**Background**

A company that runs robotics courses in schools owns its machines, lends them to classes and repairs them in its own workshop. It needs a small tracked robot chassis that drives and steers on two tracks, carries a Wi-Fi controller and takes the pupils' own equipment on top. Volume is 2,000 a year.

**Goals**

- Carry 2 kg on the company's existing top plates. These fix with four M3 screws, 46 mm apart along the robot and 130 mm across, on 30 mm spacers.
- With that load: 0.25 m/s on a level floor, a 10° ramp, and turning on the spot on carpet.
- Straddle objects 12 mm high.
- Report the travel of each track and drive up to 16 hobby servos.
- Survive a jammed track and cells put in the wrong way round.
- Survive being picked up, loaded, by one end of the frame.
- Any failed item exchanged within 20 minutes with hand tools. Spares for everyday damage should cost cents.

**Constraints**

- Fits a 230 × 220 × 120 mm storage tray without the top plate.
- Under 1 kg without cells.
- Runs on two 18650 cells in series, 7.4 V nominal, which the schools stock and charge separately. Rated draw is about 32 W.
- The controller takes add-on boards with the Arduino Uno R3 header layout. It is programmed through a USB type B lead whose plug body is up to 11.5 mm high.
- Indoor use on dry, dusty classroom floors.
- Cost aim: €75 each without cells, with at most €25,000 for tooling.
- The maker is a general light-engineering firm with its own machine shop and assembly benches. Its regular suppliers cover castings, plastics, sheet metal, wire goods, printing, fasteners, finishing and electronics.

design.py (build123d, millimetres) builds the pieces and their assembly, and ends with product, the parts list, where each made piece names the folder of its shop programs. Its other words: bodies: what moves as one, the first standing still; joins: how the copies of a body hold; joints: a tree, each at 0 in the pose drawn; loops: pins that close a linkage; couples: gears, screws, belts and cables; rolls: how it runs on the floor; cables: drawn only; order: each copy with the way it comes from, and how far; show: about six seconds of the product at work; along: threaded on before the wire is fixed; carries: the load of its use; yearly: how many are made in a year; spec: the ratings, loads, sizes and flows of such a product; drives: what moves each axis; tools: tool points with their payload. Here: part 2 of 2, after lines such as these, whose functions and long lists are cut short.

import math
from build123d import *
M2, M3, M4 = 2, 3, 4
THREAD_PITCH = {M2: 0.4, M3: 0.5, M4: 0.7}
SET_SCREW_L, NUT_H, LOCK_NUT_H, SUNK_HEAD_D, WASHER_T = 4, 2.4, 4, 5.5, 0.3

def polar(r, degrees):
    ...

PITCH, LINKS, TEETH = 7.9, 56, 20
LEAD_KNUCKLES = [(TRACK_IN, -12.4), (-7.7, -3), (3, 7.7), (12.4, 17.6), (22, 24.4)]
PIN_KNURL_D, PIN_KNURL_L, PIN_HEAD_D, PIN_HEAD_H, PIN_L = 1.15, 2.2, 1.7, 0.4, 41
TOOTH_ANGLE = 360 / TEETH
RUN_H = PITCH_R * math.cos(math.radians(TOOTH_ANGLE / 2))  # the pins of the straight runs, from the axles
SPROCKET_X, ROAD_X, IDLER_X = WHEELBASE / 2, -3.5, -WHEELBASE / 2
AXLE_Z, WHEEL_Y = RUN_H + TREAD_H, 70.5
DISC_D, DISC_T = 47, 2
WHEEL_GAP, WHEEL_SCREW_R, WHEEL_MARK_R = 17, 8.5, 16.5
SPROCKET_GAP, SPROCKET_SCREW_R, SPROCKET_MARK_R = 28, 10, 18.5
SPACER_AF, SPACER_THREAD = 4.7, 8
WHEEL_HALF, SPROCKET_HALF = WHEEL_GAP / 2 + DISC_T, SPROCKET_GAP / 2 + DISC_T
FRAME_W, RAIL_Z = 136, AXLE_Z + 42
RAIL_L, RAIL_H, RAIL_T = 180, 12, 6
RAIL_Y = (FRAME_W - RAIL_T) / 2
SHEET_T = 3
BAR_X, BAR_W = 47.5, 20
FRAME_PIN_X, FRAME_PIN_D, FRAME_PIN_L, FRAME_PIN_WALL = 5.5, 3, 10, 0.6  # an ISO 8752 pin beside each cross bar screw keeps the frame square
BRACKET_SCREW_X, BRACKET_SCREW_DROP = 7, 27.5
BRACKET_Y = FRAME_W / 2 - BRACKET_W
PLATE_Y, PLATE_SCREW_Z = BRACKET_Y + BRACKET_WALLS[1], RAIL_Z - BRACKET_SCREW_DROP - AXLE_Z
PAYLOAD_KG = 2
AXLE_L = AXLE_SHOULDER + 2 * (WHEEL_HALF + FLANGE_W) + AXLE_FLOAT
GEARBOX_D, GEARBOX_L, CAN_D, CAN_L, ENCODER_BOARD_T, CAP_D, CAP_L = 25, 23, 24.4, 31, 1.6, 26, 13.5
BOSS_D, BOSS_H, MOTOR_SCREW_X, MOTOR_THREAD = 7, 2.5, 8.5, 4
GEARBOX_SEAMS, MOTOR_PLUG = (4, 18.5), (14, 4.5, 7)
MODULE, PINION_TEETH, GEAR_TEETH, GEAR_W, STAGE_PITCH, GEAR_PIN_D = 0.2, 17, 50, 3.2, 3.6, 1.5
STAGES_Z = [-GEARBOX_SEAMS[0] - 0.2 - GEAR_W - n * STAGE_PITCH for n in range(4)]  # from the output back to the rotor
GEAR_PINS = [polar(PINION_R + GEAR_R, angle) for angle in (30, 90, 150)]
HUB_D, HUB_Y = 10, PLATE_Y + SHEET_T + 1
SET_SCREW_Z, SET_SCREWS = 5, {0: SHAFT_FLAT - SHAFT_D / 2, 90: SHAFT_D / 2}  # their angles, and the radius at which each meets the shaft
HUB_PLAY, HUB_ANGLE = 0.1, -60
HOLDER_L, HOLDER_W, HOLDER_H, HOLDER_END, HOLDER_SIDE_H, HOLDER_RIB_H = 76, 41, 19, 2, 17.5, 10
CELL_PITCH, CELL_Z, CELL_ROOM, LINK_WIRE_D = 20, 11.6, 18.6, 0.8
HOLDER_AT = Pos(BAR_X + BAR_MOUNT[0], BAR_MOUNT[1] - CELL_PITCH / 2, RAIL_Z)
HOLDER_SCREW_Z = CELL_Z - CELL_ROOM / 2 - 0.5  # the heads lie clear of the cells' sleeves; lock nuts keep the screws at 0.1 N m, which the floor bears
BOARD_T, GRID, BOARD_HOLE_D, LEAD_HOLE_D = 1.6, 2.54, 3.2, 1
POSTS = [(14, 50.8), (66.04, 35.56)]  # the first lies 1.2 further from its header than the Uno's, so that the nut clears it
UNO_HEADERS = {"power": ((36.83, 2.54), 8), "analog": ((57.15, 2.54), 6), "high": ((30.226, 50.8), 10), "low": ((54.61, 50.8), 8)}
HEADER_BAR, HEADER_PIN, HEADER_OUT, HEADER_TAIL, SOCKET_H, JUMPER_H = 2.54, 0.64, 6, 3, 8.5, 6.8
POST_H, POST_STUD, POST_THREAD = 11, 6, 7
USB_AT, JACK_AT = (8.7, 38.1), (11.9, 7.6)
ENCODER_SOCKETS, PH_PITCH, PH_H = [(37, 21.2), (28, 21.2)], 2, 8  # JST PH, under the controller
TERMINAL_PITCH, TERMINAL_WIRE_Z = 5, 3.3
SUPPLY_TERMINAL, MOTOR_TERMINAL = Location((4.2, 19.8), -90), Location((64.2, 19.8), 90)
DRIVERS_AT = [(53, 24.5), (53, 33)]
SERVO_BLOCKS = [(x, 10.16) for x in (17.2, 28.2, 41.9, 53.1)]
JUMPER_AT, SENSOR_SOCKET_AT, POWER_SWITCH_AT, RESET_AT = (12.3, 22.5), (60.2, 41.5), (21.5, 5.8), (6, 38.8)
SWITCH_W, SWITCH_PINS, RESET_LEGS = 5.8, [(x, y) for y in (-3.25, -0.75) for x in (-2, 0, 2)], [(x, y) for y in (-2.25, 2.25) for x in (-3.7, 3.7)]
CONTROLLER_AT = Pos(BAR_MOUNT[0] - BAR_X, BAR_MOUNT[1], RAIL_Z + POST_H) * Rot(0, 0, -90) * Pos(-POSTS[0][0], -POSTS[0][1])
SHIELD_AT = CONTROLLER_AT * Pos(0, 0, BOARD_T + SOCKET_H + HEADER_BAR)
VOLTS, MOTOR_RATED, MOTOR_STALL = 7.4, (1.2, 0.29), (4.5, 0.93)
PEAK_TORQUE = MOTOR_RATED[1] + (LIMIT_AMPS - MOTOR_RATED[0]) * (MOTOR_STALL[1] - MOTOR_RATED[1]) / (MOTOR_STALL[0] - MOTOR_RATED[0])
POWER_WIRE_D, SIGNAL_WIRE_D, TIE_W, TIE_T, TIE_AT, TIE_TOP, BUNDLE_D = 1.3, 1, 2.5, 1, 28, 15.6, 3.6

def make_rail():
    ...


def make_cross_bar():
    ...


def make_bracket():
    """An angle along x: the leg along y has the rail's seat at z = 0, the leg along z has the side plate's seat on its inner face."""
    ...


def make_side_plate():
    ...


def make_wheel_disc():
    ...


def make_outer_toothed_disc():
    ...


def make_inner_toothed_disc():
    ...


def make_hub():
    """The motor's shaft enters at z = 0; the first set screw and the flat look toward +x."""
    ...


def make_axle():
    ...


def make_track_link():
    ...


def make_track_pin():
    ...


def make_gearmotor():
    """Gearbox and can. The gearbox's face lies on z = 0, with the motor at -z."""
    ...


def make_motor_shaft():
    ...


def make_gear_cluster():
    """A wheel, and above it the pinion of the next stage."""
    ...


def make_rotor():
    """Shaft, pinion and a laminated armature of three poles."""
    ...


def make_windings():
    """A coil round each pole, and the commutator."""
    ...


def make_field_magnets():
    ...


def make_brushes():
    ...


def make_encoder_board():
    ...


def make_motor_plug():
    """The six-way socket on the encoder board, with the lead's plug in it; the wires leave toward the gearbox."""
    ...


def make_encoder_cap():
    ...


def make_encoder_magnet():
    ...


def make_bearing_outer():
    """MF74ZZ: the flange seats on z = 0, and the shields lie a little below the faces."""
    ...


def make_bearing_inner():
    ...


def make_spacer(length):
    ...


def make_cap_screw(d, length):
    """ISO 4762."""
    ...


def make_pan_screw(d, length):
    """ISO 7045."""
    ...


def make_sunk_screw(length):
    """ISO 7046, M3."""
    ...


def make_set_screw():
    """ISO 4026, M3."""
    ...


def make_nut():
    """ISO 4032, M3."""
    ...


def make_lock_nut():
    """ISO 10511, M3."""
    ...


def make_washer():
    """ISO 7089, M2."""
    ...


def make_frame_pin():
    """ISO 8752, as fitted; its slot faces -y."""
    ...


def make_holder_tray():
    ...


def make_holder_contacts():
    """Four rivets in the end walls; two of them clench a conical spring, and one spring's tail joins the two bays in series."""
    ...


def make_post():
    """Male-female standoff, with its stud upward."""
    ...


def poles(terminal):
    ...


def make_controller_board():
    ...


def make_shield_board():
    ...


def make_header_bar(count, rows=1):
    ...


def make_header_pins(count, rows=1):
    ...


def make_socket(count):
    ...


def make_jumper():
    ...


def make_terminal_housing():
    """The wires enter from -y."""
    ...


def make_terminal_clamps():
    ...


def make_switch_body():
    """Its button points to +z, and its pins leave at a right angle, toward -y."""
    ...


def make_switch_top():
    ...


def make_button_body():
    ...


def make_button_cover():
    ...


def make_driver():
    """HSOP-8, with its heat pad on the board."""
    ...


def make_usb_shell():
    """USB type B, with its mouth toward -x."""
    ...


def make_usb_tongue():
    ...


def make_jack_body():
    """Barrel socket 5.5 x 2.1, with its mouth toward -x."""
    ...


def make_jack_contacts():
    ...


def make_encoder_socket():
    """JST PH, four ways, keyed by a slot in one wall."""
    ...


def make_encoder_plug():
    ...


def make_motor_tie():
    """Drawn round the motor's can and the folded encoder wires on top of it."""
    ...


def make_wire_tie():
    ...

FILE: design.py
# Places. The far side is the near side turned half round; z of a wheel's place points outboard.
SIDES, SIDE_NAMES = [Rot(0, 0, 0), Rot(0, 0, 180)], ["near", "far"]
FLIP, TOP = Rot(180, 0, 0), Pos(0, 0, BOARD_T)
FACES = [FLIP, Location()]
WHEEL_ANGLES, SPROCKET_ANGLES = [(-55, -13), (-20, 162)], [1.5 * TOOTH_ANGLE, -3.5 * TOOTH_ANGLE]


def on_axle(side, x, y=WHEEL_Y, angle=0):
    return side * Pos(x, -y, AXLE_Z) * Rot(90, 0, angle)


def thirds(r):
    return [Rot(0, 0, a) * Pos(r, 0) for a in (0, 120, 240)]


def bend(link):
    """The angle at a link's own pin. Links are counted from the idler along the upper run."""
    return 0 if 0 < link % (LINKS // 2) <= (LINKS - TEETH) // 2 else TOOTH_ANGLE


def track_loop():
    places = [Pos(IDLER_X - PITCH / 2, RUN_H)]
    for link in range(1, LINKS):
        places.append(places[-1] * Pos(PITCH, 0) * Rot(0, 0, -bend(link)))
    return places


BARS = [Pos(BAR_X, 0, RAIL_Z) * FLIP, Pos(-BAR_X, 0, RAIL_Z - SHEET_T)]  # the first is turned over: its ear lies under the cell holder
WHEELS = [on_axle(s, x, angle=a) for s, angles in zip(SIDES, WHEEL_ANGLES) for x, a in zip((ROAD_X, IDLER_X), angles)]
AXLES = [on_axle(s, x, PLATE_Y) for s in SIDES for x in (ROAD_X, IDLER_X)]
SPROCKETS = [on_axle(s, SPROCKET_X, angle=a) for s, a in zip(SIDES, SPROCKET_ANGLES)]
HUBS = [s * Pos(0, 0, HUB_Y - WHEEL_Y) * Rot(0, 0, HUB_ANGLE) for s in SPROCKETS]
MOTORS = [on_axle(s, SPROCKET_X, PLATE_Y) for s in SIDES]
CLUSTERS = [[m * Pos(*at, z) for at, z in zip(GEAR_PINS, STAGES_Z[1:])] for m in MOTORS]
TRACK = [on_axle(s, 0) * p for s in SIDES for p in track_loop()]
HOLDER_SCREWS = [HOLDER_AT * Pos(0, s * CELL_PITCH / 2) for s in (1, -1)]
TERMINALS = [SHIELD_AT * TOP * t for t in (SUPPLY_TERMINAL, MOTOR_TERMINAL)]
POWER_SWITCH = SHIELD_AT * TOP * Location((*POWER_SWITCH_AT, SWITCH_W / 2), (90, 0, 0))  # faces outward at the end of the frame, where a finger reaches it under a top plate
PH_SOCKETS = [CONTROLLER_AT * Location(at, 90) * FLIP for at in ENCODER_SOCKETS]
RISER_TIE = Pos(-72.3, -24, 63) * Rot(0, 0, 170)
BRACKET_TIE = Location(Plane((-17, 30, 64), x_dir=(-0.3, 1, 0.6), z_dir=(-1, 0, -0.5)))


def sockets(count):
    return [CONTROLLER_AT * TOP * Pos(*at) for at, n in UNO_HEADERS.values() if n == count]


def headers(count):
    return [SHIELD_AT * Pos(*at) * FLIP for at, n in UNO_HEADERS.values() if n == count]


if __name__ == "__main__":
    rail, cross_bar, bracket, side_plate = make_rail(), make_cross_bar(), make_bracket(), make_side_plate()
    axle, wheel_disc, outer_ring, inner_ring = make_axle(), make_wheel_disc(), make_bearing_outer(), make_bearing_inner()
    hub, inner_disc, outer_disc, link, pin = make_hub(), make_inner_toothed_disc(), make_outer_toothed_disc(), make_track_link(), make_track_pin()
    wheel_spacer, sprocket_spacer, post, nut, set_screw = make_spacer(WHEEL_GAP), make_spacer(SPROCKET_GAP), make_post(), make_nut(), make_set_screw()
    frame_pin, washer, sunk_screw, lock_nut = make_frame_pin(), make_washer(), make_sunk_screw(10), make_lock_nut()
    m2x4, m3x6, m3x8, m4x10, m4x16 = make_pan_screw(M2, 4), make_cap_screw(M3, 6), make_cap_screw(M3, 8), make_cap_screw(M4, 10), make_cap_screw(M4, 16)
    motor, shaft, encoder_board, magnet, cap, motor_plug = make_gearmotor(), make_motor_shaft(), make_encoder_board(), make_encoder_magnet(), make_encoder_cap(), make_motor_plug()
    cluster, rotor, windings, field_magnets, brushes = make_gear_cluster(), make_rotor(), make_windings(), make_field_magnets(), make_brushes()
    housing, clamps, ph_socket, ph_plug = make_terminal_housing(), make_terminal_clamps(), make_encoder_socket(), make_encoder_plug()
    motor_tie, wire_tie, servo_bar, servo_pins, driver = make_motor_tie(), make_wire_tie(), make_header_bar(4, 3), make_header_pins(4, 3), make_driver()
    assembly = Compound(children=[
        *[s * Pos(0, -RAIL_Y, RAIL_Z) * rail for s in SIDES],  # Rail
        *[p * cross_bar for p in BARS],  # Cross bar
        *[Pos(x + FRAME_PIN_X, y, RAIL_Z - SHEET_T) * frame_pin for y in (-RAIL_Y, RAIL_Y) for x in (BAR_X, -BAR_X)],  # Frame pin
        *[s * Pos(0, -BRACKET_Y, RAIL_Z) * FLIP * bracket for s in SIDES],  # Bracket
        *[on_axle(s, 0, PLATE_Y) * side_plate for s in SIDES],  # Side plate
        *[s * Pos(x, -RAIL_Y, RAIL_Z - SHEET_T) * FLIP * m3x8 for s in SIDES for x in (-BRACKET_SCREW_X, BRACKET_SCREW_X, -BAR_X, BAR_X)],  # Rail screw
        *[on_axle(s, x, PLATE_Y + SHEET_T) * Pos(0, PLATE_SCREW_Z) * m4x10 for s in SIDES for x in (-BRACKET_SCREW_X, BRACKET_SCREW_X)],  # Plate screw
        *[a * Pos(0, 0, SHEET_T) * axle for a in AXLES],  # Axle
        *[a * FLIP * m3x8 for a in AXLES],  # Axle screw
        *[a * Pos(0, 0, SHEET_T + AXLE_L) * washer for a in AXLES],  # Keeper washer
        *[a * Pos(0, 0, SHEET_T + AXLE_L + WASHER_T) * m2x4 for a in AXLES],  # Keeper screw
        *[w * f * Pos(0, 0, WHEEL_GAP / 2) * wheel_disc for w in WHEELS for f in FACES],  # Wheel disc
        *[w * f * Pos(0, 0, WHEEL_HALF) * outer_ring for w in WHEELS for f in FACES],  # Bearing outer ring
        *[w * f * Pos(0, 0, WHEEL_HALF) * inner_ring for w in WHEELS for f in FACES],  # Bearing inner ring
        *[w * t * Pos(0, 0, -WHEEL_GAP / 2) * wheel_spacer for w in WHEELS for t in thirds(WHEEL_SCREW_R)],  # Wheel spacer
        *[w * f * t * Pos(0, 0, WHEEL_HALF) * m3x8 for w in WHEELS for f in FACES for t in thirds(WHEEL_SCREW_R)],  # Wheel screw
        *[m * motor for m in MOTORS],  # Gearmotor
        *[h * Pos(0, 0, PLATE_Y - HUB_Y) * shaft for h in HUBS],  # Motor shaft
        *[c[0] * cluster for c in CLUSTERS],  # Third gear
        *[c[1] * cluster for c in CLUSTERS],  # Second gear
        *[c[2] * cluster for c in CLUSTERS],  # First gear
        *[m * rotor for m in MOTORS],  # Rotor
        *[m * windings for m in MOTORS],  # Windings
        *[m * field_magnets for m in MOTORS],  # Field magnets
        *[m * brushes for m in MOTORS],  # Brushes
        *[m * encoder_board for m in MOTORS],  # Encoder board
        *[m * magnet for m in MOTORS],  # Encoder magnet
        *[m * cap for m in MOTORS],  # Encoder cap
        *[m * motor_plug for m in MOTORS],  # Motor plug
        *[m * Pos(x, 0, SHEET_T) * m3x6 for m in MOTORS for x in (-MOTOR_SCREW_X, MOTOR_SCREW_X)],  # Motor screw
        *[h * hub for h in HUBS],  # Hub
        *[h * Rot(0, 0, a) * Location((r + SET_SCREW_L, 0, SET_SCREW_Z), (0, 90, 0)) * set_screw for h in HUBS for a, r in SET_SCREWS.items()],  # Set screw
        *[s * Pos(0, 0, -SPROCKET_HALF) * inner_disc for s in SPROCKETS],  # Inner toothed disc
        *[s * Pos(0, 0, SPROCKET_GAP / 2) * outer_disc for s in SPROCKETS],  # Outer toothed disc
        *[s * t * Pos(0, 0, -SPROCKET_GAP / 2) * sprocket_spacer for s in SPROCKETS for t in thirds(SPROCKET_SCREW_R)],  # Sprocket spacer
        *[s * f * t * Pos(0, 0, SPROCKET_HALF) * m3x8 for s in SPROCKETS for f in FACES for t in thirds(SPROCKET_SCREW_R)],  # Sprocket screw
        *[s * Pos(0, 0, SPROCKET_HALF) * m4x16 for s in SPROCKETS],  # Hub screw
        *[p * link for p in TRACK],  # Track link
        *[p * Pos(0, 0, LEAD_KNUCKLES[-1][1]) * pin for p in TRACK],  # Track pin
        HOLDER_AT * make_holder_tray(),  # Cell holder-1
        HOLDER_AT * make_holder_contacts(),  # Holder contacts-1
        *[p * Pos(0, 0, HOLDER_SCREW_Z) * sunk_screw for p in HOLDER_SCREWS],  # Holder screw
        *[p * Pos(0, 0, -SHEET_T) * FLIP * lock_nut for p in HOLDER_SCREWS],  # Holder nut
        *[CONTROLLER_AT * Pos(*at, -POST_H) * post for at in POSTS],  # Standoff
        *[CONTROLLER_AT * TOP * Pos(*at) * Rot(0, 0, 30) * nut for at in POSTS],  # Standoff nut
        *[CONTROLLER_AT * Pos(*at, -POST_H - SHEET_T) * FLIP * m3x8 for at in POSTS],  # Standoff screw
        CONTROLLER_AT * make_controller_board(),  # Controller board-1
        *[p * make_socket(6) for p in sockets(6)],  # Six-way socket
        *[p * make_socket(8) for p in sockets(8)],  # Eight-way socket
        *[p * make_socket(10) for p in sockets(10)],  # Ten-way socket
        CONTROLLER_AT * TOP * Pos(*USB_AT) * make_usb_shell(),  # USB socket-1
        CONTROLLER_AT * TOP * Pos(*USB_AT) * make_usb_tongue(),  # USB tongue-1
        CONTROLLER_AT * TOP * Pos(*JACK_AT) * make_jack_body(),  # Barrel jack-1
        CONTROLLER_AT * TOP * Pos(*JACK_AT) * make_jack_contacts(),  # Jack contacts-1
        *[p * ph_socket for p in PH_SOCKETS],  # Encoder socket
        *[p * ph_plug for p in PH_SOCKETS],  # Encoder plug
        SHIELD_AT * make_shield_board(),  # Shield board-1
        *[p * make_header_bar(6) for p in headers(6)],  # Six-way header
        *[p * make_header_pins(6) for p in headers(6)],  # Six-way pins
        *[p * make_header_bar(8) for p in headers(8)],  # Eight-way header
        *[p * make_header_pins(8) for p in headers(8)],  # Eight-way pins
        *[p * make_header_bar(10) for p in headers(10)],  # Ten-way header
        *[p * make_header_pins(10) for p in headers(10)],  # Ten-way pins
        *[SHIELD_AT * TOP * Pos(*at) * servo_bar for at in SERVO_BLOCKS],  # Servo header
        *[SHIELD_AT * TOP * Pos(*at) * servo_pins for at in SERVO_BLOCKS],  # Servo pins
        SHIELD_AT * TOP * Location(JUMPER_AT, 90) * make_header_bar(4),  # Jumper header-1
        SHIELD_AT * TOP * Location(JUMPER_AT, 90) * make_header_pins(4),  # Jumper pins-1
        SHIELD_AT * TOP * Location(JUMPER_AT, 90) * Pos(GRID, 0, HEADER_BAR + JUMPER_H) * FLIP * make_jumper(),  # Jumper-1
        SHIELD_AT * TOP * Pos(*SENSOR_SOCKET_AT) * make_socket(4),  # Sensor socket-1
        *[t * housing for t in TERMINALS],  # Terminal block
        *[t * clamps for t in TERMINALS],  # Terminal clamps
        POWER_SWITCH * make_switch_body(),  # Power switch-1
        POWER_SWITCH * make_switch_top(),  # Power switch top-1
        SHIELD_AT * TOP * Pos(*RESET_AT) * make_button_body(),  # Reset button-1
        SHIELD_AT * TOP * Pos(*RESET_AT) * make_button_cover(),  # Reset button cover-1
        *[SHIELD_AT * TOP * Pos(*at) * driver for at in DRIVERS_AT],  # Motor driver
        *[m * Pos(0, 0, -TIE_AT) * motor_tie for m in MOTORS],  # Motor tie
        *[p * wire_tie for p in (RISER_TIE, BRACKET_TIE)],  # Wire tie
    ])


def of(piece, group=0, each=1):
    """The names of one group of copies of a piece."""
    return [f"{piece}-{group * each + n + 1}" for n in range(each)]


def point(place, x=0, y=0, z=0):
    return (place * Pos(x, y, z)).position


def way(place, x=0, y=0, z=0):
    return point(place, x, y, z) - place.position


def made(name, material, finish):
    return {name: {"folder": name.lower().replace(" ", "_"), "material": material, "finish": finish}}


def unit(bought, parts, **more):
    return {name: {"bought": bought, "material": material, "finish": finish, "grams": grams, **more} for name, (material, finish, grams) in parts.items()}


def m3_thread(z0, z1, x=0, male=False):
    return {"male": male, "d": M3, "pitch": THREAD_PITCH[M3], "from": [x, 0, z0], "to": [x, 0, z1]}


def brass_spacer(name, length):
    return unit(f"hexagon standoff M3 x {length}, female-female, 4.7 across flats, brass", {name: ("brass", "brass", round(0.105 * length, 1))},
                threads=[m3_thread(0, SPACER_THREAD), m3_thread(length, length - SPACER_THREAD)])


def pin_header(name, count, rows=1):
    return unit(f"straight pin strip, {rows} x {count} ways at 2.54, 6 mm posts, 3 A", {f"{name} header": ("PBT", BLACK, 0.02 * count * rows), f"{name} pins": ("brass", "tin", 0.04 * count * rows)})


def pin_socket(name, count):
    return unit(f"socket strip, {count} ways at 2.54, 8.5 high, 3 A", {f"{name} socket": ("PBT", BLACK, 0.045 * count)})


SILVER, BLACK, WHITE, BRIGHT, BLACKENED = "#dcdcda anodised aluminium", "black plastic", "white plastic", "stainless steel", "blackened steel"
MOTOR = "gear motor 25 mm with 75:1 spur gearbox and Hall encoder, 9 V, 150 rpm, 0.29 N m, 1.2 A"
GEARS = ["Third gear", "Second gear", "First gear"]
MOTOR_PARTS = {"Motor shaft": ("steel", "steel", 4), **dict.fromkeys(GEARS, ("steel", "steel", 2)), "Rotor": ("steel", "steel", 14), "Windings": ("copper", "copper", 7),
               "Field magnets": ("ferrite", "dark grey plastic", 14), "Brushes": ("carbon", BLACK, 0.2), "Encoder board": ("FR4", "dark green plastic", 2),
               "Encoder magnet": ("ferrite", BLACK, 3), "Encoder cap": ("ABS", "#2a2c34 plastic", 2), "Motor plug": ("PA66", WHITE, 0.6)}
WAYS = {6: "Six-way", 8: "Eight-way", 10: "Ten-way"}
STACK = [(WAYS[6], 1), (WAYS[8], 1), (WAYS[8], 2), (WAYS[10], 1)]
PIECES = {
    **made("Rail", "aluminium 6063-T6", SILVER), **made("Bracket", "aluminium 6063-T6", SILVER), **made("Hub", "aluminium 6061-T6", "aluminium"),
    **made("Cross bar", "aluminium 6061-T6", SILVER), **made("Side plate", "aluminium 6061-T6", SILVER), **made("Wheel disc", "aluminium 5052-H32", SILVER),
    **made("Inner toothed disc", "aluminium 5052-H32", SILVER), **made("Outer toothed disc", "aluminium 5052-H32", SILVER),
    **made("Axle", "stainless steel 303", BRIGHT), **made("Track link", "PA6", BLACK), **made("Track pin", "stainless steel 304", BRIGHT),
    **made("Controller board", "FR4", "#1c4f8c plastic"), **made("Shield board", "FR4", "#1f64a8 plastic"),
    **{name: {"bought": size, "finish": BRIGHT} for name, size in {
        "Plate screw": "ISO4762 M4x10", "Axle screw": "ISO4762 M3x8", "Keeper screw": "ISO7045 M2x4", "Wheel screw": "ISO4762 M3x8", "Sprocket screw": "ISO4762 M3x8",
        "Motor screw": "ISO4762 M3x6", "Hub screw": "ISO4762 M4x16", "Keeper washer": "ISO7089 M2", "Holder nut": "ISO10511 M3", "Standoff nut": "ISO4032 M3",
        "Standoff screw": "ISO4762 M3x8"}.items()},
    "Rail screw": {"bought": "ISO4762 M3x8", "finish": BLACKENED}, "Set screw": {"bought": "ISO4026 M3x4", "finish": BLACKENED},
    **unit("countersunk screw ISO 7046 M3 x 10, cross recess", {"Holder screw": ("stainless steel 304", BRIGHT, 0.55)}, threads=[m3_thread(-1.65, -10, male=True)]),
    **unit("slotted spring pin ISO 8752 3 x 10, heavy duty, 6.32 kN", {"Frame pin": ("spring steel", "oiled spring steel", 0.33)}, flexible=True),
    **brass_spacer("Wheel spacer", WHEEL_GAP), **brass_spacer("Sprocket spacer", SPROCKET_GAP),
    **unit(f"male-female hexagon standoff M3 x {POST_H} + {POST_STUD}, 4.7 across flats, brass", {"Standoff": ("brass", "brass", 1.7)}, threads=[m3_thread(0, POST_THREAD), m3_thread(POST_H, POST_H + POST_STUD, male=True)]),
    **unit("flanged ball bearing MF74ZZ, 4 x 7 x 2.5", {"Bearing outer ring": ("steel", "steel", 0.3), "Bearing inner ring": ("steel", "steel", 0.1)}),
    **unit(MOTOR, {"Gearmotor": ("steel", "zinc steel", 45)}, threads=[m3_thread(0, -MOTOR_THREAD, x) for x in (-MOTOR_SCREW_X, MOTOR_SCREW_X)]),
    **unit(MOTOR, MOTOR_PARTS),
    **unit("open battery holder for two 18650 cells in series, 7.4 V, coil springs, with leads", {"Cell holder": ("PP", BLACK, 14), "Holder contacts": ("spring steel", "nickel", 1.8)}),
    **{name: entry for count, ways in WAYS.items() for name, entry in {**pin_socket(ways, count), **pin_header(ways, count)}.items()},
    **pin_header("Servo", 4, 3), **pin_header("Jumper", 4), **pin_socket("Sensor", 4),
    **unit("jumper link, 2.54 mm pitch, 3 A", {"Jumper": ("PBT", BLACK, 0.1)}),
    **unit("screw terminal block KF301, 4 poles at 5.0, 300 V 10 A", {"Terminal block": ("PA66", "#1a78dc plastic", 1.1), "Terminal clamps": ("brass", "tin", 2.5)}),
    **unit("latching push switch 5.8 x 5.8, right angle, two poles, 30 V 0.1 A", {"Power switch": ("PA66", BLACK, 0.3), "Power switch top": ("POM", WHITE, 0.15)}),
    **unit("tactile switch 6 x 6 x 6, surface mount, 1.6 N", {"Reset button": ("PA6", BLACK, 0.2), "Reset button cover": ("steel", "tin", 0.06)}),
    **unit("H-bridge motor driver DRV8251ADDA, 4.5 to 48 V, 4.1 A, 0.45 ohm", {"Motor driver": ("epoxy", BLACK, 0.08)}),
    **unit("USB type B socket, for boards, right angle", {"USB socket": ("brass", "nickel", 3), "USB tongue": ("PBT", WHITE, 0.3)}),
    **unit("barrel jack DC-005, 5.5 x 2.1, 24 V 2.5 A", {"Barrel jack": ("PBT", BLACK, 1.2), "Jack contacts": ("brass", "nickel", 0.4)}),
    **unit("JST PH connector, 4 ways, 2 mm pitch, 2 A", {"Encoder socket": ("PA66", WHITE, 0.2), "Encoder plug": ("PA66", WHITE, 0.15)}),
    **unit("cable tie 2.5 x 160, nylon, 80 N", {"Motor tie": ("PA66", WHITE, 0.3)}, flexible=True),
    **unit("cable tie 2.5 x 100, nylon, 80 N", {"Wire tie": ("PA66", WHITE, 0.15)}, flexible=True),
}

# Bodies and joints. Each track is a closed chain of links, counted on from the link that lies in the middle of its sprocket's teeth.
WHEEL_NAMES = [f"{s} {w}" for s in SIDE_NAMES for w in ("road wheel", "idler")]
SPROCKET_PARTS = {"Motor shaft": 1, "Hub": 1, "Set screw": 2, "Inner toothed disc": 1, "Outer toothed disc": 1, "Sprocket spacer": 3, "Sprocket screw": 6, "Hub screw": 1}
WHEEL_PARTS = {"Wheel disc": 2, "Bearing outer ring": 2, "Wheel spacer": 3, "Wheel screw": 6}
HELD_LINK, HINGE_RANGE = LINKS // 2 - TEETH // 4, (-20, 45)
BODIES, JOINTS, LOOPS, COUPLES = {"frame": []}, [], [], []
for names, places, parts in (([f"{s} sprocket" for s in SIDE_NAMES], SPROCKETS, SPROCKET_PARTS), (WHEEL_NAMES, WHEELS, WHEEL_PARTS)):
    for k, (name, place) in enumerate(zip(names, places)):
        BODIES[name] = [copy for piece, each in parts.items() for copy in of(piece, k, each)]
        JOINTS.append({"name": name, "type": "hinge", "on": "frame", "moves": name, "at": place.position, "axis": way(place, z=-1)})
for k, side in enumerate(SIDE_NAMES):
    train = [f"{side} {name.lower()}" for name in ("sprocket", *GEARS, "rotor")]
    BODIES |= {name: of(gear, k) for name, gear in zip(train[1:], GEARS)} | {train[-1]: of("Rotor", k) + of("Windings", k) + of("Encoder magnet", k)}
    for slow, fast, place in zip(train, train[1:], [*CLUSTERS[k], MOTORS[k]]):
        JOINTS.append({"name": fast, "type": "hinge", "on": "frame", "moves": fast, "at": place.position, "axis": way(place, z=-1)})
        COUPLES.append({"follows": fast, "drive": slow, "ratio": -GEAR_TEETH / PINION_TEETH, "between": [BODIES[fast][0], BODIES[slow][0]], "unit": True})
    axis, body = way(SPROCKETS[k], z=-1), [f"{side} link {n + 1}" for n in range(LINKS)]
    BODIES |= {body[n]: of("Track link", k * LINKS + n) + of("Track pin", k * LINKS + n) for n in range(LINKS)}
    JOINTS.append({"name": f"{side} track", "type": "hinge", "on": "frame", "moves": body[HELD_LINK], "at": SPROCKETS[k].position, "axis": axis, "range": [-90, 90], "limp": True})
    for n in [*range(HELD_LINK + 1, LINKS), *range(HELD_LINK)]:
        JOINTS.append({"name": f"{side} pin {n + 1}", "type": "hinge", "on": body[n - 1], "moves": body[n], "at": TRACK[k * LINKS + n].position, "axis": axis,
                       "range": [end - bend(n) for end in HINGE_RANGE], "limp": True})
    LOOPS.append({"between": [body[HELD_LINK - 1], body[HELD_LINK]], "at": TRACK[k * LINKS + HELD_LINK].position, "axis": axis})

ON_CONTROLLER = [f"{ways} socket-{n}" for ways, n in STACK] + ["USB socket-1", "Jack contacts-1", "Encoder socket-1", "Encoder socket-2"]
ON_SHIELD = [f"{ways} pins-{n}" for ways, n in STACK] + of("Servo pins", 0, 4) + of("Terminal clamps", 0, 2) + of("Motor driver", 0, 2) + ["Jumper pins-1", "Sensor socket-1", "Power switch-1", "Reset button-1"]
JOINS = [
    *[[f"Bearing outer ring-{n + 1}", f"Wheel disc-{n + 1}", "press"] for n in range(2 * len(WHEELS))],
    *[[f"Frame pin-{n + 1}", piece, "press"] for n in range(4) for piece in (f"Rail-{n // 2 + 1}", f"Cross bar-{n % 2 + 1}")],
    *[[f"Track pin-{n + 1}", f"Track link-{n + 1}", "press"] for n in range(2 * LINKS)],
    *[[part, "Controller board-1", "solder"] for part in ON_CONTROLLER], *[[part, "Shield board-1", "solder"] for part in ON_SHIELD],
    # The shield and the jumper are held by the springs of their sockets, and pull off by hand
    *[[f"{ways} pins-{n}", f"{ways} socket-{n}", "press"] for ways, n in STACK], ["Jumper-1", "Jumper pins-1", "press"],
    *[[*pair, "press"] for pair in zip(of("Servo pins", 0, 4), of("Servo header", 0, 4))],
    *[[f"Motor tie-{n}", f"Gearmotor-{n}", "tie"] for n in (1, 2)],
]


def put(copies, source=None, travel=25):
    return {"put": copies, **({"from": source, "travel": travel} if source else {})}


ABOVE, BELOW = (0, 0, 1), (0, 0, -1)


def wheel_steps(w):
    out, inside = way(WHEELS[w], z=1), way(WHEELS[w], z=-1)
    bearing = [of("Bearing outer ring", 2 * w + n) + of("Bearing inner ring", 2 * w + n) for n in (0, 1)]
    steps = [put(of("Wheel disc", 2 * w)), put(bearing[0], inside), put(of("Wheel spacer", w, 3), out), put(of("Wheel screw", 2 * w, 3), inside),
             put(of("Wheel disc", 2 * w + 1), out), put(of("Wheel screw", 2 * w + 1, 3), out), put(bearing[1], out)]
    return [{"group": WHEEL_NAMES[w], "steps": steps}, put([f"@{WHEEL_NAMES[w]}"], out, 30), put(of("Keeper washer", w), out), put(of("Keeper screw", w), out)]


def side_steps(k):
    """One side's plate, motor and axles are built up aside, and screwed under the rail."""
    out, inside, name = way(MOTORS[k], z=1), way(MOTORS[k], z=-1), SIDE_NAMES[k]
    motor = [copy for piece in ("Gearmotor", *MOTOR_PARTS) for copy in of(piece, k)]
    sprocket = [put(of("Inner toothed disc", k)), put(of("Sprocket spacer", k, 3), out), put(of("Sprocket screw", 2 * k, 3), inside), put(of("Outer toothed disc", k), out),
                put(of("Sprocket screw", 2 * k + 1, 3), out), put(of("Hub", k), inside, 45), put(of("Hub screw", k), out)]
    steps = [put(of("Side plate", k)), put(of("Bracket", k), inside), put(of("Plate screw", k, 2), out), put(of("Axle", k, 2), out), put(of("Axle screw", k, 2), inside),
             put(motor, inside), put(of("Motor screw", k, 2), out), {"put": of("Motor tie", k), "in_place": "tied"}]
    return [{"group": f"{name} side", "steps": steps}, put([f"@{name} side"], BELOW, 60), put(of("Rail screw", 2 * k, 2), BELOW),
            {"group": f"{name} sprocket", "steps": sprocket}, put([f"@{name} sprocket"], out, 45), *[put([screw], way(HUBS[k], *polar(1, a)), 10) for screw, a in zip(of("Set screw", k, 2), SET_SCREWS)],
            *wheel_steps(2 * k), *wheel_steps(2 * k + 1)]


def track_steps(k):
    """Link by link round the wheels. The last one is hooked under its neighbour's tread bar and swung down."""
    first, steps = LINKS - TEETH // 4 + 1, []
    for n in [k * LINKS + (first + m) % LINKS for m in range(LINKS)]:
        steps += [put(of("Track link", n), way(TRACK[n], y=1), 7), put(of("Track pin", n), way(TRACK[n], z=1), PIN_L + 4)]
    last = TRACK[k * LINKS + first - 1]
    steps[-2] = {"put": steps[-2]["put"], "turn": {"at": point(last, x=PITCH), "axis": way(last, z=-1), "angle": 2 * TOOTH_ANGLE}, "path": [way(last, -1.8, 0.85), way(last, -1.8, 7.8)]}
    return [steps[0], *steps[2:], steps[1]]


def board_steps():
    # The encoder plugs and the motor plugs belong to the leads, and are pushed in when these are laid
    controller = [put(["Controller board-1"]), *[put([f"{ways} socket-{n}"], ABOVE) for ways, n in STACK], put(["USB socket-1", "USB tongue-1"], ABOVE), put(["Barrel jack-1", "Jack contacts-1"], ABOVE),
                  *[put(of("Encoder socket", n) + of("Encoder plug", n), BELOW) for n in (0, 1)], put(of("Standoff", 0, 2), BELOW), put(of("Standoff nut", 0, 2), ABOVE)]
    shield = [put(["Shield board-1"]), put(of("Motor driver", 0, 2), ABOVE), put(["Reset button-1", "Reset button cover-1"], ABOVE), *[put([f"{ways} header-{n}", f"{ways} pins-{n}"], BELOW) for ways, n in STACK],
              *[put(of("Servo header", n) + of("Servo pins", n), ABOVE) for n in range(4)], put(["Jumper header-1", "Jumper pins-1"], ABOVE), put(["Jumper-1"], ABOVE), put(["Sensor socket-1"], ABOVE),
              *[put(of("Terminal block", n) + of("Terminal clamps", n), ABOVE) for n in (0, 1)], put(["Power switch-1", "Power switch top-1"], ABOVE)]
    # The shield is pushed home on the bench, where the whole controller is borne, and the stack is then screwed on
    return [{"group": "shield", "steps": shield}, {"group": "stack", "steps": [*controller, put(["@shield"], ABOVE, 40)]}, put(["@stack"], ABOVE, 40), put(of("Standoff screw", 0, 2), BELOW, 12)]


ORDER = [
    put(of("Cross bar", 0, 2)), put(of("Rail", 0, 2), ABOVE), put(of("Frame pin", 0, 4), BELOW), put(of("Rail screw", 1, 2) + of("Rail screw", 3, 2), BELOW),
    put(["Cell holder-1", "Holder contacts-1"], ABOVE, 35), put(of("Holder screw", 0, 2), ABOVE), put(of("Holder nut", 0, 2), BELOW),
    *board_steps(), *side_steps(0), *side_steps(1), *track_steps(0), *track_steps(1), {"put": of("Wire tie", 0, 2), "in_place": "tied"},
]


def wire(d, colour, *corners):
    """A wire from the first corner to the last, which curves inside the corners between."""
    p = [Vector(c) for c in corners]
    places = [p[0], *[(a + b) / 2 for a, b in zip(p[1:-2], p[2:-1])], p[-1]]
    return {"d": d, "finish": f"{colour} plastic", "through": [["frame", at, (b - a).normalized()] for at, a, b in zip(places, p, p[1:])]}


def through(tie, x, y, reach=5):
    return point(tie, x, y, -reach), point(tie, x, y, reach)


def from_motor(k, x, reach):
    return [point(MOTORS[k], x, CAP_D / 2 + MOTOR_PLUG[1] / 2, MOTOR_PLUG[2] - GEARBOX_L - CAN_L + z) for z in (0, reach)]


def into_terminal(t, pole, reach):
    return [point(poles(TERMINALS[t])[pole], 0, -y, TERMINAL_WIRE_Z) for y in (reach, 0)]

def supply_wire(colour, pole, s):
    start = point(HOLDER_AT, 2 - HOLDER_L / 2, s, 2)
    x = into_terminal(0, pole, 0)[0].X
    return wire(POWER_WIRE_D, colour, start, start - (9, 0, 0), (0, 31 + s, 68 + 2 * s), *through(BRACKET_TIE, 0.7, 0.7 * s), (-36, 36 + s, 53), (-50, 43 + s, 51), (-64 + s, 48, 58), (-66 + s, 50, 70),
                (x, 59, 80), *into_terminal(0, pole, 14))


def motor_wire(k, colour, pole, s):
    if k == 0:
        run = [*from_motor(0, 5 * s, 9), (63 + 4 * s, -8, 54), (44, -12 + s, 61), (14, 6 + s, 70 + s), (0, 27, 73 + s), *through(BRACKET_TIE, -0.7, 0.7 * s), (-34, 27 + s, 54), (-55, -8 + s, 52), (-64, -24 + s, 50)]
    else:
        run = [*from_motor(1, 5 * s, 9), point(MOTORS[1], 6 * s, 26, -38), point(MOTORS[1], 3 * s, 23, -54)]
    low, high = through(RISER_TIE, 0.7 * (2 * k - 1), 0.7 * s, 10)
    end = into_terminal(1, pole, 14)
    return wire(POWER_WIRE_D, colour, *run, low, high, ((high.X + end[0].X) / 2, -29, 85), *end)


def encoder_wire(k, colour, n):
    """Its spare length is folded on top of the motor, under the tie."""
    x, motor, lower, upper = (n - 1.5) * PH_PITCH, MOTORS[k], CAN_D / 2 + 0.9, TIE_TOP - 0.9
    fold = [(0.6 * x, lower, -36), (0.6 * x, lower, -20), (1.5 * x, lower + 0.5, -6 - n), (1.5 * x, lower + 9, -6 - n), (x, lower + 8, -16), (0.6 * x, upper, -23), (0.6 * x, upper, -33), (x, upper + 7, -42)]
    if k == 0:
        run = [point(motor, x - 6, upper + 8, -50 - n), (54 + x / 2, 22, 55), (50 + x / 2, 2, 58), (49 + x / 2, -24, 65), (46, -36, 52 + x / 2),
               (30, -36.5, 36 + x / 2), (-30, -36.5, 36 + x / 2), (-48, -34, 42 + x / 2), (-54, -12, 54 + x / 2)]
    else:
        # The far motor is turned half round and its socket is not, so this lead makes half a twist
        run = [point(motor, x, upper + 7, -53 - n), point(motor, x, upper + 18, -53 - n), point(motor, 0, upper + 12 - x, -35)]
    plug = point(PH_SOCKETS[k], x, 0, PH_H)
    return wire(SIGNAL_WIRE_D, colour, *from_motor(k, x, 4), *[point(motor, *p) for p in fold], *run, plug - (0, 0, 9), plug)


def drive(near, far):
    move = {"roll": PITCH * (near - far) / 2}
    for side, teeth in zip(SIDE_NAMES, (near, far)):
        move |= {f"{side} sprocket": teeth * TOOTH_ANGLE, f"{side} track": teeth * TOOTH_ANGLE}
        move |= {f"{side} {wheel}": math.degrees(teeth * PITCH / (DISC_D / 2)) for wheel in ("road wheel", "idler")}
        move |= {f"{side} pin {n + 1}": bend(n + teeth) - bend(n) for n in range(LINKS) if n != HELD_LINK}
    return {"move": move, "seconds": 0.2, "steady": True}


product = {
    "name": "Mini tracked tank robot chassis",
    "yearly": 2000,
    "pieces": PIECES,
    "bodies": BODIES,
    "joins": JOINS,
    "joints": JOINTS,
    "loops": LOOPS,
    "couples": COUPLES,
    # The motor runs free at 900 degrees a second on 9 V, and at 740 on two cells. Its peak torque is that of the bridge's current limit.
    "drives": [{"joint": f"{side} sprocket", "by": of("Gearmotor", k) + of("Rotor", k), "rated": MOTOR_RATED[1], "peak": math.floor(100 * PEAK_TORQUE) / 100, "speed": 740}
               for k, side in enumerate(SIDE_NAMES)],
    "rolls": {"along": [1, 0, 0], "wheels": []},
    "tools": [{"on": "Rail-1", "at": [0, 0, RAIL_Z + RAIL_H], "payload_kg": PAYLOAD_KG}],
    "carries": [{"on": of("Rail", 0, 2), "newtons": 10 * PAYLOAD_KG}],
    # Supply: VBAT 7.4 V (5.7 to 8.4), from two 18650 cells by the red and black leads to the shield's supply terminal and its resettable fuse, which holds 5 A.
    #   Full load is 4.4 A: 2 x 1.2 for the motors, 1.55 for the servos' converter and 0.45 for the controller.
    #   VM 7.4 V, behind two transistors back to back that the power switch works: that switch is the stop, and cuts both drives.
    #   They also cut flat cells off at 5.7 V, and pass no current if the cells lie the wrong way round. The cells are charged outside the robot.
    #   +5V, 2 A, from the shield's step-down converter, for servos.
    #   +3V3, 0.5 A, from the controller's own step-down converter and the regulator behind it, which VM feeds through a diode and the VIN pin.
    #   USB and the barrel jack feed the controller only: that diode keeps them off the cells.
    # Motors: one DRV8251A each, which works down to 4.5 V and brakes by shorting; red and black wires of 0.33 mm2 from the motor's 2 A plug to the motor terminal.
    #   It limits a start or a stall to 1.2 A, so a jammed track puts 2.9 W into the winding until the controller sees its encoder stand and stops it.
    # Encoders: +3V3, ground and two channels each, by four wires to a keyed socket under the controller.
    #   Both leads are alike, from the motor plug's four middle ways to pins 1 to 4: orange ground, yellow +3V3, white A, green B
    "cables": [
        supply_wire("red", 0, 1), supply_wire("black", 1, -1),
        motor_wire(0, "red", 3, 1), motor_wire(0, "black", 2, -1), motor_wire(1, "black", 1, -1), motor_wire(1, "red", 0, 1),
        *[encoder_wire(k, colour, n) for k in (0, 1) for n, colour in enumerate(("orange", "yellow", "white", "green"))],
    ],
    "order": ORDER,
    "show": [drive(t, -t) for t in (*range(1, 5), *range(5, -5, -1), *range(-5, 1))] + [drive(t, t) for t in (*range(1, 5), *range(5, -1, -1))],
    "spec": {"size": [200, 190, None], "grams": 800, "volts": VOLTS, "watts": 32},
}
